**Kick-off: mobile talking robot with a screen for a head**

Schools, libraries and training labs order from our catalogue. They want a robot that greets people, talks, shows a face, streams video and gestures with two short arms. It carries no load. It is a mid-priced product: cost matters, but it must not feel like a toy. We plan 3,000 a year.

**Size and use**
- At most 950 mm high and 480 mm wide, arms included. Two adults lift it, so 22 kg at most.
- A touch screen of at least 9 inches, its centre 650 to 800 mm above the floor. The head turns at least 80° each way and tips back at least 25°.
- The arms swing forward and up by at least 150°.
- Four hours on a charge, at 0.7 m/s or more on hard floors and short carpet.
- In a crowded room it must move off in any direction without first turning round.

**Surroundings**
- Indoors, dry, among children.
- It may roll off a door sill up to 12 mm high and must take no harm. It must never drive down a stair.
- A stop button in easy reach brings it to rest within 350 mm.
- Children will tug at it with up to 60 N. Arms and head must give way, not break, and a trapped finger must come free by hand.

**Charging**
- It finds and mounts our existing dock by itself. The dock has an infrared beacon and gives 19 V at 4.75 A through two sprung pads, 120 mm apart, that reach 15 to 25 mm above the floor.

**Making it**
- We mould and assemble small electrical equipment. Tooling is written off over five years. Assembly is by a few fitters with hand tools, and a customer's technician must be able to reach the electronics with a screwdriver.

---

**What the brief asks of the machine**

Four cases set the sizes: a wheel dropping off a sill, a 60 N tug on an arm or the head, the edge of a stair, and a hard stop with a heavy head on top. I take the sill as 15 mm, for worn floors, and estimate a peak of 515 N at one wheel.

**Three wheels that go any way**

Two driven wheels with castors would be cheaper, but they must turn the body before it can move sideways. Four omni wheels give a wider footing: at the same 156 mm radius the support edge lies 110 mm from the centre, against 78 mm for three. But four rigid wheels rock on an uneven floor, so they need suspension. Three always stand. I take three, with the battery and drives low in the base, and must make up for the narrower footing.

Each wheel is 100 mm across, with two staggered rows of six TPU rollers. A roller covers 31° of the rim, so twelve cover 376° and the wheel never runs on a gap.

A 37 mm gearmotor gives 0.9 N m, or 18 N at the rim. Driving forward, two wheels push with 2 × 18 × cos 30° = 31 N. Carpet at 5% drag takes 9 N and 0.8 m/s² takes 15 N.

**Keeping the sill out of the gearbox**

The motor shaft turns a sintered dog that floats in the axle's slot, so the gearhead takes torque only. The axle runs in two 608 bearings 17.5 mm apart. The outer roller row overhangs by 26.5 mm, so 515 N puts 515 × 44 / 17.5 = 1,295 N on the outer bearing, against a static rating of 1,370 N. That is why this bearing stands only 1 mm from the wheel.

The bracket is 4 mm S355. At its bend it sees 515 × 77.5 = 39.9 N m on a 64 × 4 mm section, or 234 MPa. S235 would be at its yield.

**Seeing the stair first**

Six drop sensors sit beside the wheels. Looking straight down, they would see an edge only when it is under the rim, and a wheel 28° round could already be over it. Looking out nearly level, they would get a faint, grazing echo. At 50° from plumb and 45 mm high, the 25° cone meets the floor from 35 to 86 mm out from the lens.

Stopping takes v/30 + v²/(2 × 1.9): 17 mm from 0.2 m/s, 6 mm from 0.1 m/s and 195 mm from 0.8 m/s. No sensor this low sees 195 mm ahead well. Full speed is therefore allowed only on floor that the head's depth camera has mapped as level. Elsewhere the robot goes at 0.2 m/s forward and 0.1 m/s in other directions, slow enough to stop even when one reading is lost.

**A steel frame inside plain shells**

Load-bearing shells would save sheet metal, but taking the back off would then loosen the neck. So a 4 mm chassis plate, two 2 mm uprights and a 3 mm shoulder plate carry the loads. The shells cover, and hold only light things such as sensors and switches; the side panels also take the arms' stop pins. Laser-cut and bent sheet needs no press tools. The shells are moulded, mostly in ABS with 2.8 mm walls, because five years make 15,000 sets. Moulded parts that must pass infrared or scatter light are polycarbonate. Bearing housings are glass-filled PBT, which doesn't swell with damp, with bored seats.

**A head that holds still and gives way**

A bought 10.1 inch display sets the face. The estimated 2.5 kg head, even if its weight lies 60 mm off the pivot, needs 1.5 N m. A worm gearmotor and a 4:1 gear pair give 2.4 N m and hold without power; a plain gearmotor might sink back, or need current all day.

A worm can't be pushed back, so the acetal wheel is clamped by two disc springs and slips at 2.7 N m. At 740 N, a friction of 0.2 and two faces at about 9 mm radius, 0.2 × 740 × 2 × 0.0091 = 2.7 N m. The nut is set by the slip torque itself.

The pan axis has a 25 mm gearmotor and a 3:1 pair, for about 1 N m, on two thin 25 mm bore bearings. The head's leads pass through the spindle's 18 mm bore.

**Arms that children will pull**

Each arm is a flat pod on a hollow 12 mm shaft, driven by the same 25 mm gearmotor through 2:1. Its weight needs 0.3 × 9.81 × 0.046 = 0.14 N m, and the drive gives 0.7 N m. A clutch slips at 1.3 N m. If a child pulls the pod against its end stop, 60 N × 0.16 m = 9.6 N m goes into a lug on the pod and a 6 mm steel pin in the side panel, as 267 N at 36 mm radius, and not into the gears.

The pivot is 466 mm high. A raised pod ends at 625 mm, below the face's wide corners, which swing out over it.

**Power, leads and stopping**

The battery holds 14.8 V × 20 Ah = 296 Wh. The motor board lies in the base. The power board and body board stand on one upright and the amplifier on the other. Each branch has its own fuse.

Either of two stop buttons, on chest and back, cuts the motor supply, and relays put a 6.8 Ω resistor across each wheel motor. That brakes without software, at an estimated 2.1 m/s², just under what lifts the rear wheel.

The contacts lie at the rear, so the robot backs onto the dock, guided by infrared receivers behind a window in its back.

**Building and opening it**

Drives go under the chassis, then battery and boards on top, then the base covers. The uprights, speaker, side panels and arms follow, then the shoulder plate with the pan drive. The front and rear shells close the torso. The head arms are clipped into the yoke in the open; the face is hung on them and the rear head shell closes it. Four screws free the rear shell and four free the back of the head.

**Check against the brief**

- Height: met, 848 mm level and about 880 mm tipped fully back. Width: met, 421 mm, but missed once feet stand far enough out for a 60 N tug. Mass: met as drawn, 19 kg of 22; feet and ballast have 3 kg left.
- Screen: met, 10.1 inches, centre 725 mm high. Head: met, 90° each way and 32° back. Arms: met, 180° forward and up.
- Run time: not shown. A new battery gives 296 / 60 = 4.9 h at an assumed 60 W; losses and ageing can use up the 19% in hand, so the draw must be measured and larger cells fitted if it falls short.
- Speed: 153 / 60 × π × 0.1 = 0.8 m/s, met only on mapped level floor; missed elsewhere. A slow first round maps all the floor it serves, if the buyer agrees.
- Any direction: met; even sideways the wheels push with 1.5 × 18 = 27 N.
- Sill: to be tested. The outer bearing has 5% in hand on an estimated load, so the pair must stand further apart. The axle's flatted section reaches about 290 MPa before notch and nut preload; drawn 11SMnPb30 yields near 375 MPa, so it needs a heat-treated steel.
- Stairs: to be tested. I estimate 40 mm of warning forward and 20 mm on the worst heading. With one reading lost, the limits of 0.2 and 0.1 m/s need 24 and 9 mm; 0.3 and 0.2 m/s would need 44 and 24 mm. At 0.8 m/s only the map guards it, so a slow strip wider than 195 mm must line each edge.
- Stop: to be tested; I estimate 220 to 300 mm. With a button on the back only, someone in front would have to reach round, so there is one on the chest too, both 488 mm up.
- Tugging: missed in part. Arms and tilt slip by calculation when pulled along their swing, but with the wheels held a steady 60 N pull more than about 230 mm up can tip the robot (19 × 9.81 × 73 / 60). The plastic round the end stops and in the arms' hubs, which must hold an outward pull, is to be tested, and so is the pan, which has no clutch and relies on its gearhead turning backwards. 60 N at an ear puts 60 × 0.14 / 3 = 2.8 N m on that gearhead, against a stall of 1 N m, so the pan needs a clutch. Feet must ring the base, 22 mm up, as one can sink 15 × (240 + 73) / (146 + 73) = 21 mm when a wheel rolls off the sill. At the 240 mm that the width allows, a pull at head height still tips the robot over a wheel at about 19 × 9.81 × 146 / 704 = 39 N, so the brief must allow a wider base. How they clear sills, dock and drop sensors, and whether ballast is needed, must be worked out.
- Trapped finger: to be tested. Under the chin I estimate up to 90 N, and lifting the head frees it; the body board must stop the tilt motor as its current rises. At the arms the clutch gives way.
- Dock: contacts 120 mm apart and 20 mm high, met; finding and mounting it are to be tested, and the buyer must show whether the rear wheel has to climb a plate.
- Hand assembly: met as to tools. Suppliers press in nuts, studs and standoffs, a vice or clamp seats bearings and pins, and glue closes the speaker box, so the fitters need neither a press nor an ultrasonic welder. The hours for 3,000 a year must still be added up.
- Screwdriver access: met in part. With the rear shell off the power board is within reach. One corner each of the body board and the amplifier lies behind the speaker box, where a screw would have about 23 mm of room and need an angled driver. A headless screw in the standoff stands there as a pin, and three screws hold each board. The boards in the base also need the tub and the front shell off, and drawing them out past the skirt is to be tested; if they catch, it must be split.
- Cost: not costed, and the many moulds are the main risk. They must be quoted before release.

Weak spots, all still open; feet on a wider base must cure the first:
- **Footing.** With the wheels held, a forward push of 19 × 9.81 × 73 / 704 = 19 N at head height lifts the rear wheel.
- **Climbing.** Driving straight ahead, the rear wheel meets an edge with rollers of only 9 mm radius, so the robot rolls off sills but won't climb a high one. If the buyer wants it to come back, it needs larger rollers.
- **Wheel current.** All three wheels at peak draw 16 A behind a 15 A fuse, which is for moments only; the motor board must limit their sum.

The model that follows has no feet yet. Release waits for them, for the wider base that they need, for the pan clutch and the stronger wheel axles and bearings, and for the tests named above.

design.py (build123d, millimetres) builds the pieces and their assembly, and ends with product, the parts list, where each made piece names the folder of its shop programs. Its other words: bodies: what moves as one, the first standing still; joins: how the copies of a body hold; joints: a tree, each at 0 in the pose drawn; couples: gears, screws, belts and cables; rolls: how it runs on the floor; cables: drawn only; order: each copy with the way it comes from, and how far; show: about six seconds of the product at work; along: threaded on before the wire is fixed; yearly: how many are made in a year; spec: the ratings, loads, sizes and flows of such a product; drives: what moves each axis. Part 1 of 4:

FILE: design.py
import math
from functools import cache

from build123d import *


# ---------------------------------------------------------------- sizes
WALL, SEAM = 2.8, 0.3  # moulded shells and the gap between them
THIN, THICK = 2, 3  # sheet
BOARD, BOARD_INSET, STANDOFF = 1.6, 4, 10
PILOT = {2.9: 2.3, 3.5: 2.8, 4.2: 3.3}  # holes for thread-forming screws
CLEAR = {2.9: 3.4, 3: 3.4, 3.5: 4, 4: 4.5, 4.2: 4.7, 6: 6.4}
BOSS_L = 11  # on the bearing housings
CLINCH_D, STANDOFF_D = 5.4, 4.2  # holes for M4 press nuts, and for M3 ones and standoffs
SEAT_FIT, MOUTH = 0.0025, 0.5  # interference of the bored bearing seats, as a share of their diameter; chamfer of the bores for cables
FLOAT_FIT, FLOAT = 0.02, 0.4  # one bearing of each pair slides in its seat, and stands that far from its shoulder
B608, B688, B6801, B6805 = (8, 22, 7, 12.5), (8, 16, 5, 10.6), (12, 21, 5, 14.9), (25, 37, 7, 28.8)  # bore, outside, width, inner ring

# Base; angles run from the front toward +x
BASE_R, TUB_Z, RING_Z, BAND_Z, SKIRT_Z = 197.5, 22, 70, 80, 101
TUB = [(172, TUB_Z), (182, 25), (192, 34), (196.3, 50), (BASE_R, RING_Z)]
SKIRT = [(190.5, SKIRT_Z), (180, 118), (165, 137), (146, 155), (120, 171)]
SKIRT_MOUTH, SKIRT_TOP = 123, 167.5
NOTCH_W, NOTCH_Z, NOTCH_R, NOTCH_ANGLES = 21, 48, 170, (32, -32, 88, -88, 152, -152)  # one on each side of each wheel
DROP_H, DROP_FACE, DROP_LOOK = 35, 12, 50  # the drop sensors look down and outward through the tub's corner, that far from plumb, so that their whole cone lies on the floor outside the rim
STRIP_R, STRIP, STRIP_Z = 189, (1.5, 7), 71.5  # the wall that the light strip is stuck round, and the strip
CHASSIS_Z, CHASSIS_R, CHASSIS_T = 76, 186.5, 4
DECK = CHASSIS_Z + CHASSIS_T
TUB_WELLS, TUB_WELL_R = (22, -22, 98, -98, 142, -142), 135
SKIRT_BOSSES, SKIRT_BOSS_R = (39, -39, 100, -100, 138, -138), 180
EYE_ANGLES, EYE_R, EYE_PEG, DROP_R = (-160, -120, -80, -24, -8, 8, 24, 80, 120, 160), 174, 7, 177
CONTACTS = [(60, 125), (-60, 125)]
BATTERY, BATTERY_Y = (78, 152, 70), 27  # 32 cells 18 x 65
PAD, PAD_SQUEEZED, PAD_CORNER = 6, 4, 5
TRAY_H, BUFFER, BUFFER_SQUEEZED = 32, (60, 20, 4), 2.8  # the tray's end walls; the foam at the pack's ends and sides
STRAP_W, STRAP_Y, STRAP_FOOT, STRAP_SCREWS = 72, 10, 22, [(x, y) for x in (-54, 54) for y in (-12, 32)]
MOTOR_BOARD, DRIVE_AT = (136, 74), (0, -114)
SENSOR_BOARD, SENSOR_AT, SENSOR_SCREW = (70, 26), (130, 25), 30  # one on each side
FRAME_BOARD, POWER_AT, BODY_BOARD_Z = (120, 80), (-35, 270), 372  # power board, body board and amplifier, on the uprights
LOOM_HOLES, LOOM_D, LEAD_D, HOME_LEAD_D = [(0, -68), (-62, 96), (155, 25), (-155, 25)], 20, 16, 10  # for grommets

# Where the sockets stand on the boards
POWER_PLUGS = {"battery": (-42, 27), "drive": (45, 27), "signal": (34, -16), "body": (42, -32), "computer": (-2, -32), "amplifier": (9, -32), "stop": (24, -32), "front stop": (-40, -32), "switch": (-14, -32),
               "frame": (-26, -32), "charge": (-18, -18), "jack": (-53, -20), "contacts": (-53, 0)}
DRIVE_PLUGS = {"wheel 1": (39, 31), "wheel 2": (2, 31), "wheel 3": (-35, 31), "supply": (-62, 21), "signal": (63, 15), "bus": (63, -5),
               "left sensors": (63, -19), "right sensors": (-63, -19), "strip": (0, -33)}
SENSOR_FEED, SENSOR_ROWS = (0, 9), [[(x, 9) for x in (-21, -12, 12, 21)], [(x, -9) for x in (-18, -6, 6, 18)]]  # the inner and the outer row
SWITCHES = ("left front foil", "left rear foil", "left home", "front presence", "tilt home", "pan home", "rear presence", "right home", "right front foil", "right rear foil")
BODY_PLUGS = {"left pod": (-33, 34), "tilt": (-10, 34), "pan": (13, 34), "right pod": (36, 34), "supply": (-53, 18), "base bus": (54, 2), "head bus": (54, 16),
              **{name: (9 * k - 40.5, -28.5) for k, name in enumerate(SWITCHES)},
              **{name: (14 * k - 35, -36) for k, name in enumerate(("front dock", "chest", "left light", "right light", "compass", "rear dock"))}}
LIGHT_PLUGS, LIGHT_PLUG_R, DOCK_PLUG = {"pod": 30, "eye 1": 0, "eye 2": 180, "foil": 300, "ear": 270}, 26, (-58, 0)  # those of light board and ear board as angles

# Wheels
WHEEL_ANGLES, WHEEL_R, TRACK_R, WHEEL_SPIN = (60, 180, 300), 50, 156, 15
ROW, ROLLERS, ROLLER_L, PIN_R, PIN = 9.5, 6, 27, 41, (3, 35)
HUB, HUB_FIT, HUB_WALL = (12, 17, 7), 0.04, 2.2  # the steel hub: its round ends, its hexagon's flats and length; its play on the axle and its grip in the core; the core's wall round it
ROLLER_CORE, STAR_PEG = (1.6, 4.5, 5.5, 1.2), (20, 0)  # radius of bore, ends and belly, half of the belly's length
STAR_R, STAR_T, STAR_SCREW_R, WHEEL_GAP = 48, 3, 37, 1  # the outer bearing stands that close to the wheel's cover, for a short overhang
HUB_L = ROW + STAR_T + WHEEL_GAP
BRACKET_R, BRACKET_W, BRACKET_T, WHEEL_FLANGE, WHEEL_PILOT = 92, 64, 4, (62, 40), 12.02  # the motor's face
BRACKET_SCREWS = [(x, r) for x in (-24, 24) for r in (65, 77)]
WHEEL_MOTOR_HOLES = [(15.5 * math.cos(math.radians(a)), 15.5 * math.sin(math.radians(a))) for a in (30, 150, 270)]  # 37 mm gearmotor, M3 on 31
WHEEL_HOUSING_HOLES, WHEEL_PEGS = [(x, y) for x in (-24, 24) for y in (-11, 8)], [(-24, 0), (24, 0)]
AXLE_R, AXLE_L, AXLE_HEAD, AXLE_FLAT, AXLE_THREAD, AXLE_SPACER, AXLE_SLEEVE = 101, 82, 16, 3, 15, 10.5, (12, 8.2)
DOG, DOG_R, AXLE_SLOT = (15, 9.5, 10), 100, (9.8, 13)  # the dog floats in the axle's slot, so that the gearmotor takes torque only

# Torso: x, half depth, height of the belly, top, bottom, lean of the chest, fullness of the shoulder
TORSO = [(0, 173, 306, 608, 108, 4, 3.2), (60, 168, 301, 607, 114, 6, 3.1), (100, 159, 294, 602, 126, 11, 3.1), (130, 149, 286, 593, 139, 16, 3.1),
         (146, 142, 281, 581, 146, 19, 3.3), (157, 136, 276, 564, 150, 20, 3.5), (163, 132, 273, 552, 152, 20, 3.6)]
BELLY, RIDGE = 2.15, 0.03  # fullness below the belly; draft toward the seam
SIDE_X, PANEL_X = 157, 165
PANEL_EDGE = [(SIDE_X + SEAM, 0), (160.5, 1.9), (163, 4.6), (164.5, 8), (PANEL_X, 12)]  # x, inset
PANEL_WELLS = [(y, z) for y in (-38, 38) for z in (332, 508)]  # under the pods
BIB = (138.5, 80, 3.1)  # half width, drop, fullness
NECK_Y, RIM_Z, RIM_R, RIM_ROLL = 10, 595, 122, 1.8
COLLAR = [(0, 0), (0.03, 0.14), (0.08, 0.29), (0.24, 0.45), (0.48, 0.59), (0.7, 0.68), (0.86, 0.76), (0.96, 0.87), (1, 1)]  # out and down from rim to edge
COLLAR_BOSSES = [(x, y) for x in (-112, 112) for y in (-80, 80)]
BOW, BOW_Z, BOW_R, BOW_LEAN, BOW_PEGS = (30, 18, 4), 579, 124.5, 9, (-8, 8)
DOME_Z, DOME_D, WINDOW_Z, WINDOW_D = 447, 17, 396, 20
DOME, WINDOW, LENS_TOP = (DOME_D, 2.2, 0.5), (WINDOW_D, 0.4, 1.4), 4.4  # across, rise, wall
WINDOW_BEVEL = 0.7  # round both, in the shell
GRILLE_Z, GRILLE_N, GRILLE_PITCH, GRILLE_D, GRILLE_OPEN, GRILLE_BLIND = 323, 20, 4.5, 2.2, 46, 1.2
DOCK_Z, DOCK_SLOT = 234, (122, 19)
DOCK_BOARD, DOCK_Y, DOCK_SCREW, MODULE_SCREW, MODULE_GAP = (150, 22), 132, 70, 18, 9
HOOD, HOOD_PEG, RECEIVER_PITCH = (12.6, 9.8, 22), 8, 10  # the hood narrows the middle receiver's view, and shades each outer one from the other side
PORT_Z, PORT_Y, PORT, PORT_PITCH = 280, 158, (64, 28), 14  # switch and jack
STOP_Z, STOP_Y, STOP_D, STOP_PAD = 488, 164, 16, 34  # the stop buttons stand proud of the upper chest and back
VENT, VENT_ZS = (70, 3), range(330, 371, 8)
WEB_X, FLANGE_Y, FLANGE_X, FOOT_X, FOOT_Y, TOP_X, TOP_Y = 92, 115, 106, 104, 36, 78, 42  # uprights
FRONT_ZS, STAGGER, REAR_ZS, SPEAKER_ZS, LEAD_HOLE = (242, 404), 14, (284, 440), (284, 362), (62, 440)
SHOULDER_Z, SHOULDER, SHOULDER_HOLE = 532, (244, 184), (-48, 42)
BAFFLE_Y, BOX, BOX_DEPTH, WOOFER_D, WOOFER_SCREW = 150, 112, 80, 78, 38
GASKET, GASKET_SQUEEZED, BOX_HOLE_D = (89, 80, 1.5), 1, 6

# Pods
POD, POD_Z, POD_X, POD_SEAM, POD_TIP = (84, 113.5, 2.35), 420, 170, 186, 210.3  # half width, half length, fullness
RIM_SEAMS = (49, 0, -49)  # across the black rim, as turns from the top
POD_AXIS_Z = 466  # a raised pod passes under the turning head
POD_DROP = POD_Z - POD_AXIS_Z
POD_SCREWS, POD_EYE, MAGNET_R = [(x, POD_DROP + y) for x in (-45, 45) for y in (-62, 62)], 66, 30
POD_HOUSING_L, POD_FLANGE, POD_HOUSING_HOLES = 68, (56, 31), [(x, y) for x in (-21, 21) for y in (-9, 9)]
POD_SHAFT = (63.5, 75.5, 85.5, 160, 168, 179, 186)  # end, thread, flats, collar from and to, thread, end
POD_FLAT, POD_BORE, POD_RIBS = 5, 7, (58, -8, -71)
CLUTCH_D, CLUTCH_BORE, GEAR_BORE, POD_PEG, POD_PEG_D = 24, 12.2, 12.1, (-17.5, 0), 5
DISC, POD_DISC_T, TILT_DISC_T = (25, 12.2), 0.7, 0.9  # disc springs DIN 2093 C25 and B25, both 1.6 high when free
POD_DISC_H, TILT_DISC_H = 1.42, 1.18  # at these heights they press with 280 and 740 N
POD_STOP_R, POD_STOP_ANGLE, POD_STOP_PIN, POD_LUG = 36, 45, (6, 16), (37, 10, 4, 1.8)  # the lug (half angle, width, height, wall) meets the pin 3 degrees past each end of the swing
POD_SLEEVE, POD_SLEEVE_L = (15, 12.2), POD_HOUSING_L + THIN - 2 * B6801[2]
POD_FOIL, FOIL_TAIL = (150, 60, 0.3), (0, POD_DROP - 70, 198.8)  # on the inside of the cover; where its lead starts
LIGHT_BOARD, LIGHT_SCREW_R, LIGHT_DROP = (84, 40), 28, -56

# Gears of module 1 and the 25 mm gearmotors
PINION_Z, POD_GEAR_Z, PAN_GEAR_Z, TILT_GEAR_Z, GEAR_W, BACKLASH = 20, 40, 60, 80, 6, 0.15
FLAT_END, PINION_HUB = 4, 5  # a pinion's hub stops on the end of the shaft's flat, that far from the motor's face, and takes a set screw
TEETH_AT = FLAT_END + PINION_HUB
PINION, TILT_PINION, SET_SCREW = (4, 1.5, 10.5), (6, 2.5, 13), (3, 3)  # shaft, its flat, and the hub; M3 x 3
SPREAD = 0.2  # the centres stand that much apart, for the play of the pilots and the growth of the acetal wheels
POD_CENTRES, PAN_CENTRES, TILT_CENTRES = ((PINION_Z + z) / 2 + SPREAD for z in (POD_GEAR_Z, PAN_GEAR_Z, TILT_GEAR_Z))
MOTOR_SCREW, MOTOR_PILOT, WORM_PILOT = 8.5, 7.02, 8.02  # two M3, 17 apart; reamed for the gearmotors' bosses
MOTOR_HOLES = [(-MOTOR_SCREW, 0), (MOTOR_SCREW, 0)]

# Neck
PAN_HOUSING_L, PAN_FLANGE, PAN_HOUSING_HOLES = 32, (46, 70), [(x, y) for x in (-15, 15) for y in (-28, 28)]
PLATE_TOP = SHOULDER_Z + THICK
SPINDLE_FLANGE, SPINDLE_BORE, SPINDLE_NECK, SPINDLE_FLAT = (56, 7.5), 18, 28.6, 13.3
SPINDLE_SLEEVE = (SPINDLE_NECK, B6805[0] + 0.2, PAN_HOUSING_L + THICK - 2 * B6805[2])
PAN_GEAR_AT = SHOULDER_Z + TEETH_AT
DISH_Z = PAN_GEAR_AT + GEAR_W + SPINDLE_FLANGE[1]
DISH_WALL, DISH_SCREWS, SPIGOT_D = 2.5, [(0, -17), (0, 17)], 22
DISH = [(60, DISH_Z + DISH_WALL), (78, 559), (94, 567), (105, 578), (110, 589)]
YOKE_Z, YOKE_X, YOKE_W, YOKE_TOE, YOKE_SCREWS = DISH_Z, 33, 42, 7, [(13, -15), (18.5, 0), (13, 15)]  # the feet stand on the spindle's flange, in windows of the dish
YOKE_INSIDE = YOKE_X - THICK
TIE, TIES = (6, 10), [(-12, -27), (12, -27)]  # two hexagon spacers M6 make the arms one frame; they lie under the pivot
WORM_HOLES = [(y, z) for y in (-9, 9) for z in (9, -24)]  # about the worm gearmotor's shaft
HOLDER_SCREW, STUB_COLLAR, STUB_END, TILT_HUB, STUB_SLEEVE = 14, 21, 59, 25, (20, 12.2)
STUB_RING, STUB_CLIP, STUB_PLAY = (10.5, 8.1, 3), (7, 14, 0.9), 0.1  # behind each tilt bearing; E-clip DIN 6799 7: groove, outside, thickness
PAN_LUG, PAN_LUG_R = (30, 9, 1.7), 55.5  # length, width of its end walls, wall
PAN_STOP_R, PAN_STOP_ANGLES = 57, (111.5, -111.5)  # an end wall of the lug meets a screw's head 3 degrees past each end of the turn

# Head, about its pivot: half outlines (x, z) of the face and at the ears
PIVOT_Z, FACE_Y, BEZEL_Y, HEAD_BACK = 704, -122, -106, 148
FACE = [(0, 135), (42, 133), (80, 126), (108, 115), (123, 105), (127.5, 92), (127.5, 52), (127, -8), (126, -52), (119, -71), (98, -80), (54, -87), (0, -89)]
SKULL = [(0, 144), (43, 142), (82, 134), (112, 121), (127, 108), (135, 90), (139, 54), (139.5, -8), (137, -56), (126, -88), (100, -113), (55, -134), (0, -141)]
SCREEN_Z, SCREEN, RECESS, GLASS_Y = 21, (220, 137, 11), (234, 152, 16), -115
DISPLAY = (229, 149, 7)  # 10.1 inch module
TAPE_W, TAPE_T, TAPE_SQUEEZED = 3, 1.5, 1  # the foam gasket between bezel and glass
CAMERA_X, CAMERA_Z, DEPTH_XS, DEPTH_Z, DEPTH_OVAL, LENS_D = 87, 110.5, (-39, 12.5, 38), 113, (96, 19), 15
PINHOLES, CHIN_Z, MICS = [(-25, 108), (-25, 118)], -73, [(-41, -78), (0, -83.5), (41, -78)]
MIC_PORT, MIC_PITCH = 1, 1.75  # each port is a cross of five holes
BARREL_D, DOWELS, DOWEL_D = 10, [(-60, 113), (60, 113)], 2.8  # of the cameras' lenses; the bezel's pegs in the head plate
CROWN, CROWN_MIC_R = (72, 68), 22
EAR_R, EAR_CAP_R, EAR_X, EAR_FLANGE, TWEETER_R = 46, 35, 140.3, 3, 17
THROAT = (48, 37, 97)  # slot for the yoke: half width, to the front, to the rear; its ends stop on the yoke's arms 2 degrees past each end of the tilt
REST, REST_PLAY = (1.4, 5, 45, 4.5, 1), 0.2  # the nape's ribs that carry the flanges of crown and ears: thickness, depth, length, nose, room behind the flange
CROWN_REST, EAR_RESTS = (30, 66.2, 133.1), (12, -12)  # where they stand: on the rear edge of the crown's flange, and as angles from the back of an ear
FACE_SCREWS = [(-106, -62), (106, -62), (-107, 101), (107, 101)]
ARM_X, ARM_SCREW_X, ARM_FRONT_Z, ARM_REAR_Z, ARM_BACK = 47, 62, 34, 14, 72
COMPUTER, COMPUTER_Z, DEPTH_SCREW, CAMERA_PEG = (84, 110), 25, 25, 5

X, Y, Z = Vector(1, 0, 0), Vector(0, 1, 0), Vector(0, 0, 1)
STANDING = (Align.CENTER, Align.CENTER, Align.MIN)
CUT = Mode.SUBTRACT


# ---------------------------------------------------------------- plain forms
def sin(angle):
    return math.sin(math.radians(angle))


def cos(angle):
    return math.cos(math.radians(angle))


def about(r, angle, z=0):
    """The point that far from the middle and that far round from the front."""
    return Vector(r * sin(angle), -r * cos(angle), z)


def three(r, start=90):
    return [(r * cos(start + a), r * sin(start + a)) for a in (0, 120, 240)]


def corners(size, at=(0, 0)):
    """The four screw holes of a board."""
    return [(at[0] + i * (size[0] / 2 - BOARD_INSET), at[1] + j * (size[1] / 2 - BOARD_INSET)) for i in (-1, 1) for j in (-1, 1)]


def peg(at, way, length, d, draft=0):
    """A round post or hole, d across at its start, that widens by the draft."""
    plane = Plane(Vector(at), z_dir=way)
    return Solid.make_cone(d / 2, d / 2 + length * math.tan(math.radians(draft)), length, plane) if draft else Solid.make_cylinder(d / 2, length, plane)


def pilot(at, way, length, screw):
    """A blind hole for a thread-forming screw, tapered for its core pin."""
    return peg(at, way, length, PILOT[screw], -0.55)


def block(x0, x1, y0, y1, z0, z1):
    return Solid.make_box(x1 - x0, y1 - y0, z1 - z0, Plane((x0, y0, z0)))


def spline(points, closed=False):
    return Edge.make_spline(points, periodic=closed, parameters=list(range(len(points) + closed)))


def ring(points):
    return Wire([spline(points, True)])


def path(*items):
    """A closed outline: points are joined by lines, and a list of points is a curve."""
    runs = [[Vector(p) for p in item] if isinstance(item, list) else [Vector(item)] for item in items]
    lines = [Edge.make_line(a[-1], b[0]) for a, b in zip(runs, runs[1:] + runs[:1])]
    return Wire(lines + [spline(run) for run in runs if len(run) > 1])


def turned(*items):
    """A solid of revolution about z, from an outline of (r, z)."""
    return Solid.revolve(Face(Plane.XZ * path(*items)), 360, Axis.Z)


def beside(points, depth):
    """A curve that runs at that depth to the left of the given one."""
    curve = Edge.make_spline([Vector(p) for p in points])
    return [tuple(curve @ (k / 10) + Z.cross(curve % (k / 10)) * depth)[:2] for k in range(11)]


def rounded(points, r):
    face = Face(Wire.make_polygon(points))
    return face.fillet_2d(r, face.vertices())


def tablet(w, h, r, at=(0, 0)):
    """A rectangle with round corners."""
    return rounded([(at[0] + i * w / 2, at[1] + j * h / 2) for i, j in ((-1, -1), (1, -1), (1, 1), (-1, 1))], r)


def stadium(w, h, at=(0, 0)):
    x, y, a, r = *at, (w - h) / 2, h / 2
    return Face(Wire([Edge.make_line((x - a, y - r), (x + a, y - r)), Edge.make_three_point_arc((x + a, y - r), (x + a + r, y), (x + a, y + r)),
                      Edge.make_line((x + a, y + r), (x - a, y + r)), Edge.make_three_point_arc((x - a, y + r), (x - a - r, y), (x - a, y - r))]))


def hexagon(flats, r):
    """A hexagon with round corners."""
    return rounded([(flats / 2 / cos(30) * cos(a), flats / 2 / cos(30) * sin(a)) for a in range(30, 390, 60)], r)


def across(face, y0, y1, other=None):
    """An outline in (x, z) drawn along y, or blended into another one."""
    start = Plane.XZ.offset(-y0) * face
    return Solid.make_loft([start.outer_wire(), (Plane.XZ.offset(-y1) * other).outer_wire()], True) if other else Solid.extrude(start, Y * (y1 - y0))


def bent(points, t):
    """The section of a strip that lies to the left of the points, with square bends of inner radius t."""
    points = [Vector(p) for p in points]
    lefts = [Z.cross(b - a).normalized() * t for a, b in zip(points, points[1:])]
    far = [p + a + b for p, a, b in zip(points, [Vector()] + lefts, lefts + [Vector()])]
    face = Face(Wire.make_polygon(points + far[::-1]))
    for p, q, a, b in zip(points[1:-1], far[1:-1], lefts, lefts[1:]):
        for corner, r in zip((p, q), (2 * t, t) if a.cross(b).Z > 0 else (t, 2 * t)):
            face = face.fillet_2d(r, [face.vertices().sort_by_distance(corner)[0]])
    return face


def well(at, way, length, share):
    """A screw well whose seat lies at that point: its outside (share 0), or its hollow (share 1)."""
    return peg(Vector(at) + way * WALL * share, way, length, 14.4 - 4.4 * share, 1)


def flatted(d, flat, z0, z1, both=False):
    """A bore or shaft with one flat toward +x, or two."""
    return peg((0, 0, z0), Z, z1 - z0, d) & block(-flat if both else -d, flat, -d, d, z0, z1)


def teeth(count, start=0):
    """The outline of involute teeth of module 1, with a tooth at the start angle."""
    pitch, base = count / 2, count / 2 * cos(20)
    involute = lambda r: math.degrees(math.tan(a := math.acos(min(base / r, 1))) - a)
    half = lambda r: math.degrees((math.pi / 4 - BACKLASH / 4) / pitch) + involute(pitch) - involute(r)
    spot = lambda r, a: Vector(r * cos(a), r * sin(a))
    radii, edges = (pitch - 1.25, pitch - 0.1, pitch + 1), []
    for a in (start + 360 / count * k for k in range(count)):
        up, down = ([spot(r, a + side * half(r)) for r in radii] for side in (-1, 1))
        edges += [Edge.make_three_point_arc(*up), Edge.make_line(up[-1], down[-1]), Edge.make_three_point_arc(*down[::-1])]
        edges.append(Edge.make_line(down[0], spot(radii[0], a + 360 / count - half(radii[0]))))
    return Face(Wire(edges))


# ---------------------------------------------------------------- the skin
def smooth(table, x):
    """The row at x of a table, on curves that pass through its rows."""
    k = max(0, min(len(table) - 2, sum(row[0] <= x for row in table) - 1))
    a, b, before, after = table[k], table[k + 1], table[max(k - 1, 0)], table[min(k + 2, len(table) - 1)]
    h = b[0] - a[0]
    t = (x - a[0]) / h

    def slope(p, q, r, i):
        u, v = q[0] - p[0], r[0] - q[0]
        return ((q[i] - p[i]) / u * v + (r[i] - q[i]) / v * u) / (u + v) if u and v else (r[i] - p[i]) / (u + v)

    return [(1 + 2 * t) * (1 - t) ** 2 * a[i] + t * (1 - t) ** 2 * h * slope(before, a, b, i) + t * t * (3 - 2 * t) * b[i] + t * t * (t - 1) * h * slope(a, b, after, i)
            for i in range(1, len(a))]


def root(f, a, b):
    """Where f changes its sign between a and b."""
    first = f(a) > 0
    for _ in range(24):
        a, b = ((a + b) / 2, b) if (f((a + b) / 2) > 0) == first else (a, (a + b) / 2)
    return a


def oval(turn, n):
    """A point of the unit oval of fullness n: 2 is a circle."""
    k = (abs(sin(turn)) ** n + abs(cos(turn)) ** n) ** (-1 / n)
    return k * sin(turn), k * cos(turn)


def under(point, u, v, depth):
    """The point at that depth under the skin point(u, v)."""
    inward = (point(u + 0.01, v) - point(u - 0.01, v)).cross(point(u, v + 0.01) - point(u, v - 0.01)).normalized()
    return point(u, v) + inward * depth


def level(point, u, v, depth, axis, at):
    """The same, where it crosses the plane at that value of that axis; u is a first guess."""
    for _ in range(3):
        a, b = (under(point, w, v, depth).dot(axis) for w in (u, u + 0.01))
        u += (at - a) * 0.01 / (b - a)
    p = under(point, u, v, depth)
    return p + axis * (at - p.dot(axis))


TORSO_ROWS = [(-r[0], *r[1:]) for r in TORSO[:0:-1]] + TORSO
TURNS = [-4, 2, 8, 15, 22, 29, 36, 43, 50, 57, 64, 72, 80, 88, 96, 105, 114, 123, 132, 141, 150, 159, 168, 176, 184]


@cache
def torso_row(x):
    return smooth(TORSO_ROWS, x)


def torso_point(x, turn):
    """The torso's skin at x; turn runs from 0 (top) over the front to 180 (bottom)."""
    depth, mid, top, bottom, lean, full = torso_row(x)
    out, up = oval(turn, full if cos(turn) > 0 else BELLY)
    y = (depth - lean * max(up, 0) ** 1.6) * out
    return Vector(x, -y, mid + up * ((top - mid if up > 0 else mid - bottom) - RIDGE * y))


def chest_y(x, z):
    return torso_point(x, root(lambda turn: torso_point(x, turn).Z - z, 0, 180)).Y


@cache
def torso_body(depth=0):
    """The front half of the torso, or what lies that deep under its skin; it runs on past its seams."""
    stations = [(SIDE_X + 1.5 + depth / 4) * math.sin(k / 11) / math.sin(1) for k in range(-11, 12)]
    return Solid.make_loft([path([level(torso_point, x, turn, depth, X, x) for turn in TURNS]) for x in stations])


def side_line(x, inset):
    """The outline of a side panel, that far inside the edge of the shells."""
    edge = lambda u, turn: torso_point(SIDE_X, turn) + X * (u - SIDE_X)
    half = [under(edge, x, turn, inset) for turn in TURNS[1:-1]]
    return ring(half + [Vector(p.X, -p.Y, p.Z) for p in half[::-1]])


def panel_body(depth=0):
    rows = [(x - depth * k / 4 - (1 if depth and not k else 0), inset + depth * (1 - k / 4) * 1.1) for k, (x, inset) in enumerate(PANEL_EDGE)]
    return Solid.make_loft([side_line(x, inset) for x, inset in rows])


def bib(grow):
    """The opening for the collar, right through the torso."""
    half, drop, n = BIB
    line = [((half + grow) * s, RIM_Z + 1 - (drop + grow) * c) for s, c in (oval(turn, n) for turn in range(-90, 91, 5))]
    return across(Face(path(line, (half + grow, RIM_Z + 60), (-half - grow, RIM_Z + 60))), -260, 260)


@cache
def collar_edge(turn):
    """Radius and height at which the collar meets the torso, that far round the neck from the front."""
    def height(r):
        x, y, _ = about(r, turn) + Y * NECK_Y
        return torso_point(x, root(lambda t: torso_point(x, t).Y + abs(y), 0, 85)).Z

    outside = lambda r: (abs(r * sin(turn)) / BIB[0]) ** BIB[2] + (max(RIM_Z + 1 - height(r), 0) / BIB[1]) ** BIB[2] - 1
    r = root(outside, RIM_R, min(178, 150 / max(abs(sin(turn)), 0.1), (164 + math.copysign(NECK_Y, cos(turn))) / max(abs(cos(turn)), 0.1)))
    return r, height(r) - 2 * sin(turn) ** 12


def neck_point(r, turn, z):
    return about(r, turn, z) + Y * NECK_Y


def collar_line(turn, share):
    """The collar from rim to edge: its outside (share 0) or its inside (share 1)."""
    r, z = collar_edge(turn)
    return [neck_point(RIM_R + (r - RIM_R) * p - 2.5 * share, turn, RIM_Z + (z - RIM_Z) * q - 9 * share * q * (1 - q)) for p, q in COLLAR]


def round_neck(section):
    """The right half of a body that is swept round the neck."""
    return Solid.make_loft([section(turn) for turn in range(-15, 196, 5)]) & block(0, 400, -400, 400, 400, 700)


def head_line(rows, v):
    """A point of a head outline; v runs from 0 (top) over the right side to 12 (bottom) and on to 24."""
    both = [(-x, z) for x, z in rows[3:0:-1]] + rows + [(-x, z) for x, z in rows[-2:-5:-1]]
    x, z = smooth([(k - 3, *p) for k, p in enumerate(both)], abs((v + 12) % 24 - 12))
    return Vector(x if v % 24 <= 12 else -x, 0, z)


@cache
def head_lines(v):
    return head_line(FACE, v), head_line(SKULL, v)


def brow_point(y, v):
    (face, skull), u = head_lines(v), y / FACE_Y
    return skull + (face - skull) * (0.8 * u * u + 0.2 * u) + Y * y


def nape_point(turn, v):
    back, size = oval(turn, 2.65 + 0.55 * cos(v * 15))
    return head_lines(v)[1] * (size * (1 - 0.025 * back)) + Y * HEAD_BACK * back


ROUND_HEAD = [v / 2 for v in range(24, 72)]


@cache
def brow_body(depth=0, front=FACE_Y, back=5):
    """The head from the face to the ears, or what lies that deep under its skin."""
    return Solid.make_loft([ring([level(brow_point, y, v, depth, Y, y) for v in ROUND_HEAD]) for y in (front + (back - front) * k / 5 for k in range(6))])


@cache
def nape_body(depth=0):
    """The head behind the ears."""
    rings = [[under(nape_point, turn, v, depth) for v in ROUND_HEAD] for turn in (*range(-3, 85, 6), 87)]
    for k in (0, -1):
        y = sum(p.Y for p in rings[k]) / len(rings[k])
        rings[k] = [Vector(p.X, y, p.Z) for p in rings[k]]
    return Solid.make_loft([ring(points) for points in rings])


@cache
def crown_body(depth=0):
    """The top of the head, across the seam."""
    def section(y):
        line = [level(brow_point, y, v / 2, depth, Y, y) if y < 0 else level(nape_point, y / 2.5, v / 2, depth, Y, y) for v in range(-6, 7)]
        return path(line, Vector(line[-1].X, y, 40), Vector(line[0].X, y, 40))

    return Solid.make_loft([section(y) for y in range(-99, 100, 22)])


def crown_prism(grow, z0=100, z1=170):
    return Solid.extrude(Face(Wire.make_ellipse(CROWN[0] + grow, CROWN[1] + grow, Plane.XY.offset(z0))), Z * (z1 - z0))


def head_openings(grow=0):
    """Crown, ears and the slot for the yoke."""
    half, front, rear = THROAT
    slot = rounded([(-half + 1 - grow, -front - grow), (half - 1 + grow, -front - grow), (half + 1 + grow, 0), (half - 1 + grow, rear + grow),
                    (-half + 1 - grow, rear + grow), (-half - 1 - grow, 0)], 8)
    return [crown_prism(grow), Solid.extrude(Plane.XY.offset(-70) * slot, Z * -110), *(peg(X * 110 * side, X * side, 70, 2 * (EAR_R + grow)) for side in (1, -1))]


def pod_line(inset, z, size=1):
    half, long, n = POD
    return ring([Vector((half - inset) * size * s, POD_DROP + (long - inset) * size * c, z) for s, c in (oval(turn, n) for turn in range(0, 360, 10))])


def pod_wall(inset, z0, z1, draft=1):
    """A pod's outline from z0 to z1, where it has that inset."""
    return Solid.make_loft([pod_line(inset + (z1 - z0) * math.tan(math.radians(draft)), z0), pod_line(inset, z1)], True)


def pod_dome(inset, z0, z1):
    return Solid.make_loft([pod_line(inset, z0 + (z1 - z0) * (1 - f * f) / (1 - 0.04 ** 2), f) for f in (1 - 0.12 * k for k in range(9))])


def pod_room():
    """The hollow of a pod's cover."""
    return pod_dome(4.2, POD_SEAM + 0.6, POD_TIP - 2.5)


def tub_body(depth=0, top=RING_Z):
    line = beside(TUB, depth)
    line = [(line[0][0], TUB_Z + depth), *line[1:-1], (line[-1][0], RING_Z)]
    return turned((0, TUB_Z + depth), line, *([(line[-1][0] + 0.03 * (top - RING_Z), top)] if top > RING_Z else []), (0, top))


def skirt_body(depth=0):
    """The skirt as a solid, or what lies that deep under its skin."""
    line = beside(SKIRT, depth)
    return turned((0, SKIRT_Z - 20), (line[0][0], SKIRT_Z - 20), line, (0, line[-1][1]))


def dish_body(depth=0):
    """What the neck dish holds, grown by that depth."""
    line = beside(DISH, -depth)
    line = [(line[0][0], DISH[0][1] - depth), *line[1:]]
    return turned((0, line[0][1]), line, (line[-1][0] + 2, RIM_Z + 30), (0, RIM_Z + 30))


def inlay(body, prism):
    """A window that lies flush in a shell, with a flange that is bonded behind the wall."""
    plug = (body(0) & prism(-0.1)) + (body(WALL + 0.08) & prism(4))
    return plug - body(WALL + 2) - (body(WALL - 0.4) & prism(-2.4))


def dock_prism(grow):
    return across(stadium(DOCK_SLOT[0] + 2 * grow, DOCK_SLOT[1] + 2 * grow, (0, DOCK_Z)), -200, -130)


def notch(angle, grow=0):
    """The opening for a drop sensor."""
    half = NOTCH_W / 2 + grow
    return Rot(0, 0, angle) * across(Face(path((-half - 1, TUB_Z - 30), (half + 1, TUB_Z - 30), (half, NOTCH_Z + grow), (-half, NOTCH_Z + grow))), -BASE_R - 10, -NOTCH_R + grow)


def wheel_arch(angle, half, inner, outer):
    return Rot(0, 0, angle) * Solid.extrude(tablet(2 * half, outer - inner, 5, (0, -(inner + outer) / 2)), Z * 100)


def seat_y(z):
    """The flat seat behind a round window in the chest."""
    return round(chest_y(0, z), 1) + 4.6


# ---------------------------------------------------------------- base
def make_tub():
    with BuildPart() as tub:
        add(tub_body())
        add(peg((0, 0, RING_Z), Z, 2, 2 * (BASE_R - 1.5), -20))  # tapered lip for the light ring
        add(tub_body(WALL, RING_Z + 5), mode=CUT)
        seats = [about(TUB_WELL_R, a, CHASSIS_Z) for a in TUB_WELLS]
        add([well(p, -Z, CHASSIS_Z - TUB_Z - 1, 0) for p in seats])
        add([well(p, -Z, CHASSIS_Z, 1) for p in seats], mode=CUT)
        add([peg(p, -Z, 4, CLEAR[4]) for p in seats] + [peg((*p, 0), Z, 30, CLEAR[4]) for p in CONTACTS], mode=CUT)
        add([wheel_arch(a, 49, TRACK_R - 22, TRACK_R + 22) for a in WHEEL_ANGLES] + [notch(a) for a in NOTCH_ANGLES], mode=CUT)
    return tub.part


def make_drop_window():
    with BuildPart() as window:
        add(tub_body(WALL + 0.08) & notch(0, 4))
        add(tub_body(WALL + 2), mode=CUT)
    return window.part


def make_light_ring():
    r, web = BASE_R, BAND_Z + 0.4
    with BuildPart() as light:
        add(turned((r - 1.3, RING_Z), (r, RING_Z), (r - 0.2, BAND_Z), (r - 1.7, BAND_Z), (r - 2.4, BAND_Z + 2), (r - 3, BAND_Z + 2), (r - 2.8, RING_Z + 2.2), (r - 1.3, RING_Z + 2.2)))
        add(turned((STRIP_R - 1.35, STRIP_Z), (STRIP_R, STRIP_Z), (STRIP_R + 0.1, web), (r - 2.6, web), (r - 2.6, BAND_Z + 2), (STRIP_R - 1.5, BAND_Z + 2)))  # the strip shines outward from this wall
    return light.part


def make_band():
    r, top = BASE_R, SKIRT[0][0]
    with BuildPart() as band:
        add(turned((r - 1.5, BAND_Z), [(r - 0.2, BAND_Z), (r - 2.4, BAND_Z + 11), (top, SKIRT_Z)], [(top - 2.8, SKIRT_Z), (r - 5.8, BAND_Z + 11), (r - 3.4, BAND_Z + 2.2)], (r - 1.5, BAND_Z + 2.2)))
    return band.part


def make_skirt():
    spigot = SKIRT[0][0] - 3
    with BuildPart() as skirt:
        add(skirt_body() & block(-200, 200, -200, 200, SKIRT_Z, SKIRT_TOP))
        add(peg((0, 0, SKIRT_Z - 2.5), Z, 3, 2 * spigot))  # locates in the band
        add(skirt_body(WALL) & peg((0, 0, 0), Z, 200, 2 * spigot - 2.6), mode=CUT)
        add(peg((0, 0, SKIRT_Z), Z, 100, 2 * SKIRT_MOUTH), mode=CUT)
        feet = [about(SKIRT_BOSS_R, a, DECK) for a in SKIRT_BOSSES]
        add([peg(p, Z, 45, 7.6, 0.5) & skirt_body(WALL / 2) for p in feet])
        add([pilot(p, Z, 40, 4.2) & skirt_body(WALL - 0.6) for p in feet], mode=CUT)
    return skirt.part


CHASSIS_TAPS = ([(Rot(0, 0, a) * Pos(x, -r)).position for a in WHEEL_ANGLES for x, r in BRACKET_SCREWS] + [about(TUB_WELL_R, a) for a in TUB_WELLS]
                + [Vector(p) for p in STRAP_SCREWS] + [Vector(i * FOOT_X, j * FOOT_Y) for i in (1, -1) for j in (1, -1)])
CHASSIS_POSTS = corners(MOTOR_BOARD, DRIVE_AT)
SENSOR_POSTS = [(i * SENSOR_AT[0], SENSOR_AT[1] + j * SENSOR_SCREW) for i in (1, -1) for j in (-1, 1)]
SENSOR_HOLES = [(Rot(0, 0, a) * Pos(x, -r)).position for angles, r in ((EYE_ANGLES, EYE_R), (NOTCH_ANGLES, DROP_R)) for a in angles for x in (0, EYE_PEG)]


def make_chassis():
    with BuildPart() as chassis:
        with BuildSketch(Plane.XY.offset(CHASSIS_Z)):
            Circle(CHASSIS_R)
            with Locations(*CHASSIS_TAPS):
                Circle(2, mode=CUT)
            with Locations(*(about(SKIRT_BOSS_R - 0.4, a) for a in SKIRT_BOSSES)):
                Circle(CLEAR[4.2] / 2 + 0.25, mode=CUT)
            with Locations(*CHASSIS_POSTS, *SENSOR_POSTS, *SENSOR_HOLES):
                Circle(CLEAR[3] / 2, mode=CUT)
            with Locations(*LOOM_HOLES):
                Circle(LOOM_D / 2, mode=CUT)
        extrude(amount=CHASSIS_T)
        add([wheel_arch(a, 47, TRACK_R - 21, BASE_R) for a in WHEEL_ANGLES], mode=CUT)
    return chassis.part


def make_battery_pad():
    with BuildPart() as pad:
        extrude(tablet(*BATTERY[:2], PAD_CORNER), PAD, Z)
    return pad.part


def make_battery_buffer():
    with BuildPart() as buffer:
        extrude(tablet(*BUFFER[:2], PAD_CORNER), BUFFER[2], Z)
    return buffer.part


PACK_SIDE, PACK_END = (size / 2 + BUFFER_SQUEEZED for size in BATTERY[:2])  # where strap and tray stand round the pack


def make_battery_tray():  # its end walls stop the pack fore and aft, and its ears take the strap's screws
    front, rear = BATTERY_Y - PACK_END - THIN, BATTERY_Y + PACK_END + THIN
    with BuildPart() as tray:
        extrude(Plane.YZ * bent([(front, TRAY_H), (front, 0), (rear, 0), (rear, TRAY_H)], THIN), BATTERY[0] / 2, both=True)
        extrude(tablet(2 * (PACK_SIDE + STRAP_FOOT), STRAP_W, 4, (0, STRAP_Y)), THIN, Z)
        add([peg((*p, 0), Z, THIN, CLEAR[4]) for p in STRAP_SCREWS], mode=CUT)
        add([peg((*p, 0), Z, THIN, 6) for p in BRACKET_SCREWS], mode=CUT)  # clear of the tips of the rear drive's screws
    return tray.part


def make_battery_strap():
    half, top = PACK_SIDE, PAD_SQUEEZED + BATTERY[2]
    with BuildPart() as strap:
        add(across(bent([(-half - STRAP_FOOT, 0), (-half, 0), (-half, top), (half, top), (half, 0), (half + STRAP_FOOT, 0)], THIN), STRAP_Y - STRAP_W / 2, STRAP_Y + STRAP_W / 2))
        add([peg((*p, -1), Z, 4, CLEAR[4]) for p in STRAP_SCREWS], mode=CUT)
    return strap.part


CONTACT = [(0, -2), (7, -2), (8, -1.2), (8, 0), (2, 0), (2, 10.5), (1.5, 11), (0, 11)]


def make_charge_contact():
    with BuildPart() as contact:
        add(turned(*CONTACT))
    return contact.part

# ---------------------------------------------------------------- wheel drives; z runs outward along the axle, y up
def make_wheel_bracket():
    top, t = CHASSIS_Z - WHEEL_R, BRACKET_T
    with BuildPart() as bracket:
        extrude(Plane.YZ.offset(-BRACKET_W / 2) * bent([(top, -34), (top, t), (-23, t)], t), BRACKET_W, X)
        add([peg((x, top, r - BRACKET_R), -Y, t, CLEAR[4]) for x, r in BRACKET_SCREWS], mode=CUT)
        with Locations(Plane.XY.offset(t)):
            Hole(WHEEL_PILOT / 2, t)  # pilot of the 37 mm gearmotor
            with Locations(*WHEEL_MOTOR_HOLES):
                CounterSinkHole(CLEAR[3] / 2, 3.4, t, 90)
            with Locations(*WHEEL_HOUSING_HOLES, *WHEEL_PEGS):
                Hole(CLEAR[3.5] / 2, t)
    return bracket.part


def housing(bearing, length, flange, holes, screw, bore, spigot=0, ribs=()):
    """A moulded bearing housing: a flange with screw bosses under a tube with that bore, as (r, z)."""
    outer = bearing[1] + 4.8
    with BuildPart() as part:
        extrude(tablet(*flange, 6), 3, Z)
        add(peg((0, 0, length), -Z, length - 1, outer, 0.7))
        if spigot:
            add(peg((0, 0, -spigot), Z, spigot + 1, outer - 0.2))
        add([peg((*p, BOSS_L), -Z, BOSS_L - 1, 2.2 * screw, 1) for p in holes])
        for turn, reach in ribs:
            web = lambda t, z, r: Rot(0, 0, turn) * Wire.make_polygon([(-r, -t, z), (r, -t, z), (r, t, z), (-r, t, z)])
            add(Solid.make_loft([web(1.2, 2, reach), web(0.8, 0.65 * length, outer / 2 - 1)], True))
        add([turned((0, bore[0][1]), *bore, (0, bore[-1][1])), *(pilot((*p, 0), Z, BOSS_L, screw) for p in holes)], mode=CUT)
    return part.part


def seat_d(bearing):
    return round(bearing[1] * (1 - SEAT_FIT), 2)


def bearing_seat(bearing, z, way, floats):
    """A seat from its mouth at z to behind its shoulder: tight, or sliding and deeper than its bearing."""
    r, depth = ((bearing[1] + FLOAT_FIT) / 2, bearing[2] + FLOAT) if floats else (seat_d(bearing) / 2, bearing[2])
    return [(r + 0.4, z), (r, z + way * 0.4), (r, z + way * depth), (bearing[1] / 2 - 0.85, z + way * depth)]


def two_seats(bearing, fixed, floating):
    """A bore with a bearing seat at each end. The fixed bearing locates the shaft; the other one floats, so that the nut's force goes through the sleeve and never through the balls."""
    way, span = math.copysign(1, floating - fixed), abs(floating - fixed) - 2 * bearing[2]
    waist = (bearing[1] / 2 - 0.9 - 0.008 * span, (fixed + floating) / 2)
    return [*bearing_seat(bearing, fixed, way, False), waist, *bearing_seat(bearing, floating, -way, True)[::-1]][::int(way)]


WHEEL_HOUSING_L = TRACK_R - HUB_L - BRACKET_R - BRACKET_T
WHEEL_BEARINGS = (TRACK_R - HUB_L - 2 * B608[2] - AXLE_SPACER, TRACK_R - HUB_L - B608[2])


def make_wheel_housing():  # seats for two 608 bearings
    seats = two_seats(B608, WHEEL_HOUSING_L, WHEEL_BEARINGS[0] - BRACKET_R - BRACKET_T)
    with BuildPart() as part:
        add(housing(B608, WHEEL_HOUSING_L, WHEEL_FLANGE, WHEEL_HOUSING_HOLES, 3.5, [(11.7, 0), *seats], ribs=((0, 27), (90, 19))))
        add([peg((*p, -2.5), Z, 3, CLEAR[3.5] - 0.2) for p in WHEEL_PEGS])
    return part.part


AXLE_SEAT, AXLE_WHEEL = WHEEL_BEARINGS[0] - AXLE_R, TRACK_R - HUB_L - AXLE_R
AXLE = [(8.5, 0), (9, 0.5), (9, AXLE_HEAD - 0.5), (8.5, AXLE_HEAD), (6, AXLE_HEAD), (6, AXLE_SEAT), (4, AXLE_SEAT), (4, AXLE_L - 0.8), (3.2, AXLE_L)]


def make_axle():
    half, depth = AXLE_SLOT[0] / 2, AXLE_SLOT[1]
    slot = [(half + MOUTH, 0), (half, MOUTH), (half, depth)]
    with BuildPart() as axle:
        add(turned((0, 0), *AXLE, (0, AXLE_L)))
        extrude(Plane.YZ * Face(path(*slot, *((-y, z) for y, z in slot[::-1]))), 10, both=True, mode=CUT)
        add(block(AXLE_FLAT, 5, -5, 5, AXLE_WHEEL - 0.5, AXLE_L), mode=CUT)
    return axle.part


def make_drive_dog():  # on the 6 mm shaft of the 37 mm gearmotor, against the end of its flat
    with BuildPart() as dog:
        extrude(tablet(*DOG[:2], 1), DOG[2], Z)
        add(flatted(6.04, 2.52, 0, DOG[2]), mode=CUT)
    return dog.part


def tube(outer, inner, length):
    with BuildPart() as part:
        Cylinder(outer / 2, length, align=STANDING)
        Hole(inner / 2)
    return part.part


def make_axle_spacer():
    return tube(*AXLE_SLEEVE, AXLE_SPACER)


ROLLER_ANGLES = [15 + 360 / ROLLERS * k for k in range(ROLLERS)]
STAR_SCREWS = [(STAR_SCREW_R * cos(a + 180 / ROLLERS), STAR_SCREW_R * sin(a + 180 / ROLLERS)) for a in ROLLER_ANGLES]  # one in each spoke


def star(side):
    """Half of a wheel's row: six spokes with half seats for the pins, on one side of z = 0."""
    half, inner = ROLLER_L / 2 + 0.3, 2 * PIN_R - WHEEL_R - 1
    pocket = Face(path([(inner + 1.9, half), (inner, 0), (inner + 1.9, -half)], (WHEEL_R + 5, -half), (WHEEL_R + 5, half)))
    with BuildPart() as part:
        with BuildSketch():
            Circle(STAR_R)
            add([Rot(0, 0, a) * pocket for a in ROLLER_ANGLES], mode=CUT)
        extrude(amount=side * STAR_T)
        add([Rot(0, 0, a) * peg((PIN_R, -PIN[1] / 2 - 0.1, 0), Y, PIN[1] + 0.2, PIN[0] + 0.02) for a in ROLLER_ANGLES], mode=CUT)
    return part.part


def make_wheel_hub():  # it takes the torque from the axle's flat, and the nut's force; the cover traps its hexagon in the core
    d, flats, length = HUB
    with BuildPart() as hub:
        add(peg((0, 0, -ROW), Z, HUB_L, d))
        extrude(hexagon(flats, 1.2), length, -Z)
        add(flatted(B608[0] + HUB_FIT, AXLE_FLAT + HUB_FIT / 2, -ROW, HUB_L), mode=CUT)
    return hub.part


def make_wheel_core():
    d, flats, length = HUB
    floor, outside = length + 2, flats + 2 * HUB_WALL
    with BuildPart() as core:
        add(star(-1))
        add(Solid.make_loft([(Pos(0, 0, z) * hexagon(outside + grow, 3)).outer_wire() for z, grow in ((-floor, 0), (-1, 0.3))], True))
        add([peg((*p, 1.5 - ROW), Z, ROW - 2.5, 6.4, 1) for p in STAR_SCREWS])
        add(peg((*STAR_PEG, HUB_L - ROW), -Z, HUB_L - ROW + 1, 3.6, 1))  # clocks the cover
        extrude(hexagon(flats - HUB_FIT, 1), length, -Z, mode=CUT)
        add(Solid.make_loft([(Pos(0, 0, z) * hexagon(flats - HUB_FIT + 2 * (z + MOUTH), 1)).outer_wire() for z in (-MOUTH, 0)], True), mode=CUT)
        add([peg((0, 0, 0), -Z, floor, d + 0.3), *(peg((*p, 0), -Z, ROW, PILOT[2.9]) for p in STAR_SCREWS)], mode=CUT)
    return core.part


def make_wheel_cover():
    with BuildPart() as cover:
        add(star(1))
        add([peg((0, 0, 0), Z, STAR_T, HUB[0] + 0.6), peg((*STAR_PEG, 0), Z, STAR_T, 4.2), *(peg((*p, 0), Z, STAR_T, CLEAR[2.9]) for p in STAR_SCREWS)], mode=CUT)
    return cover.part


def make_roller_core():  # its belly keys the tread
    half, (bore, neck, belly, land) = ROLLER_L / 2, ROLLER_CORE
    with BuildPart() as core:
        add(turned((bore, 0), (bore + 0.13, -half), (neck, -half), (belly, -land), (belly, land), (neck, half), (bore + 0.13, half)))
    return core.part


def make_roller():
    half, (_, neck, belly, land) = ROLLER_L / 2, ROLLER_CORE
    end = math.sqrt(WHEEL_R ** 2 - half ** 2) - PIN_R
    with BuildPart() as roller:
        with BuildSketch(Plane.XZ):
            with BuildLine():
                ThreePointArc((end, -half), (WHEEL_R - PIN_R, 0), (end, half))
                Polyline((end, half), (neck, half), (belly, land), (belly, -land), (neck, -half), (end, -half))
            make_face()
        revolve(axis=Axis.Z)
    return roller.part


# ---------------------------------------------------------------- frame
UPRIGHT_POSTS = corners(FRAME_BOARD, (0, BODY_BOARD_Z)) + corners(FRAME_BOARD, POWER_AT)
POD_MOTOR_Z = POD_AXIS_Z - POD_CENTRES
PAN_STOPS = [tuple(about(PAN_STOP_R, a) + Y * NECK_Y)[:2] for a in PAN_STOP_ANGLES]


def make_upright():
    x, web = WEB_X - THIN, FLANGE_Y - 2 * THIN
    side = [(45, DECK + 10), (45, 178), (web, 222), (web, 492), (55, SHOULDER_Z - 12), (55, SHOULDER_Z - 8)]
    with BuildPart() as upright:
        extrude(Plane.YZ.offset(x) * Face(path(*side, *((-y, z) for y, z in side[::-1]))), THIN, X)
        add(across(bent([(x, DECK + 12), (x, DECK), (FOOT_X + 9, DECK)], THIN), -45, 45))
        add(across(bent([(WEB_X, SHOULDER_Z - 10), (WEB_X, SHOULDER_Z), (TOP_X - 10, SHOULDER_Z)], THIN), -55, 55))
        extrude(Plane.XY.offset(232) * bent([(FLANGE_X + 12, FLANGE_Y), (x, FLANGE_Y), (x, -FLANGE_Y), (FLANGE_X + 12, -FLANGE_Y)], THIN), 254, Z)
        add([peg((FOOT_X, y, DECK), Z, THIN, CLEAR[4]) for y in (-FOOT_Y, FOOT_Y)] + [peg((TOP_X, y, SHOULDER_Z), -Z, THIN, CLINCH_D) for y in (-TOP_Y, TOP_Y)], mode=CUT)
        for way, own, other in ((-1, 0, STAGGER), (1, STAGGER, 0)):  # a driver reaches each shell screw through the other flange
            holes = [(z + own, CLEAR[4.2]) for z in FRONT_ZS] + [(z + other, 11) for z in FRONT_ZS] + [(z, CLINCH_D) for z in {*REAR_ZS, *SPEAKER_ZS}]
            add([peg((FLANGE_X, way * FLANGE_Y, z), Y * -way, THIN, d) for z, d in holes], mode=CUT)
        holes = ([(0, POD_AXIS_Z, B6801[1] + 4.8), (0, POD_MOTOR_Z, MOTOR_PILOT), (POD_PEG[0], POD_AXIS_Z, POD_PEG_D + 0.3), (*LEAD_HOLE, LEAD_D)] + [(y, POD_MOTOR_Z, CLEAR[3]) for y in (-MOTOR_SCREW, MOTOR_SCREW)]
                 + [(y, POD_AXIS_Z + z, CLEAR[2.9]) for y, z in POD_HOUSING_HOLES] + [(*p, CLINCH_D) for p in PANEL_WELLS] + [(*p, STANDOFF_D) for p in UPRIGHT_POSTS])
        add([peg((x, y, z), X, THIN, d) for y, z, d in holes], mode=CUT)
        extrude(Plane.YZ.offset(x) * tablet(150, 50, 15, (0, POWER_AT[1])), THIN, X, mode=CUT)
    return upright.part


def make_shoulder_plate():
    with BuildPart() as plate:
        with BuildSketch(Plane.XY.offset(SHOULDER_Z)):
            RectangleRounded(*SHOULDER, 10)
            with Locations(*((i * TOP_X, j * TOP_Y) for i in (1, -1) for j in (1, -1))):
                Circle(CLEAR[4] / 2, mode=CUT)
            with Locations(*COLLAR_BOSSES):
                Circle(CLEAR[4.2] / 2, mode=CUT)
            with Locations((0, -64), (0, 70)):
                SlotOverall(120, 22, mode=CUT)
            with Locations(SHOULDER_HOLE):
                Circle(HOME_LEAD_D / 2, mode=CUT)
            with Locations(*PAN_STOPS):
                Circle(CLINCH_D / 2, mode=CUT)
            with Locations((0, NECK_Y)):
                Circle(B6805[1] / 2 + 2.4, mode=CUT)
                with Locations((PAN_CENTRES, 0)):
                    Circle(MOTOR_PILOT / 2, mode=CUT)
                with Locations(*PAN_HOUSING_HOLES, (PAN_CENTRES, MOTOR_SCREW), (PAN_CENTRES, -MOTOR_SCREW)):
                    Circle(CLEAR[3] / 2, mode=CUT)
        extrude(amount=THICK)
    return plate.part


def speaker_cup(y0, y1, share):
    """The speaker box from its joint y0 to its end y1: outside (share 0) or inside (share 1)."""
    size, way = BOX - 2 * WALL * share, math.copysign(share, y1 - y0)
    return across(tablet(size, size, 14 - WALL * share, (0, GRILLE_Z)), y0 - way, y1 - way * WALL, tablet(size - abs(y1 - y0) / 20, size - abs(y1 - y0) / 20, 13 - WALL * share, (0, GRILLE_Z)))


WOOFER_HOLES = [(i * WOOFER_SCREW, GRILLE_Z + j * WOOFER_SCREW) for i in (1, -1) for j in (1, -1)]


def make_speaker_front():
    with BuildPart() as front:
        add(speaker_cup(-FLANGE_Y, -BAFFLE_Y, 0))
        add(across(tablet(2 * FLANGE_X + 18, BOX + 8, 10, (0, GRILLE_Z)), -FLANGE_Y - WALL, -FLANGE_Y))
        add(speaker_cup(-FLANGE_Y, -BAFFLE_Y, 1), mode=CUT)
        add([peg((x, 10 - BAFFLE_Y, z), -Y, 9, 6.4, 1) for x, z in WOOFER_HOLES])
        add(across(tablet(BOX + 3.3, BOX + 3.3, 15.6, (0, GRILLE_Z)) - tablet(BOX + 0.3, BOX + 0.3, 14.1, (0, GRILLE_Z)), -FLANGE_Y, 2 - FLANGE_Y))  # locates the back for gluing
        add([peg((x, -BAFFLE_Y, z), Y, 8, PILOT[2.9]) for x, z in WOOFER_HOLES], mode=CUT)
        add([peg((0, -BAFFLE_Y, GRILLE_Z), Y, depth, d) for depth, d in ((5, WOOFER_D + 1), (GASKET_SQUEEZED, GASKET[0] + 0.6))], mode=CUT)
        add([peg((x, -FLANGE_Y, z), -Y, WALL, CLEAR[4]) for x in (-FLANGE_X, FLANGE_X) for z in SPEAKER_ZS], mode=CUT)
    return front.part
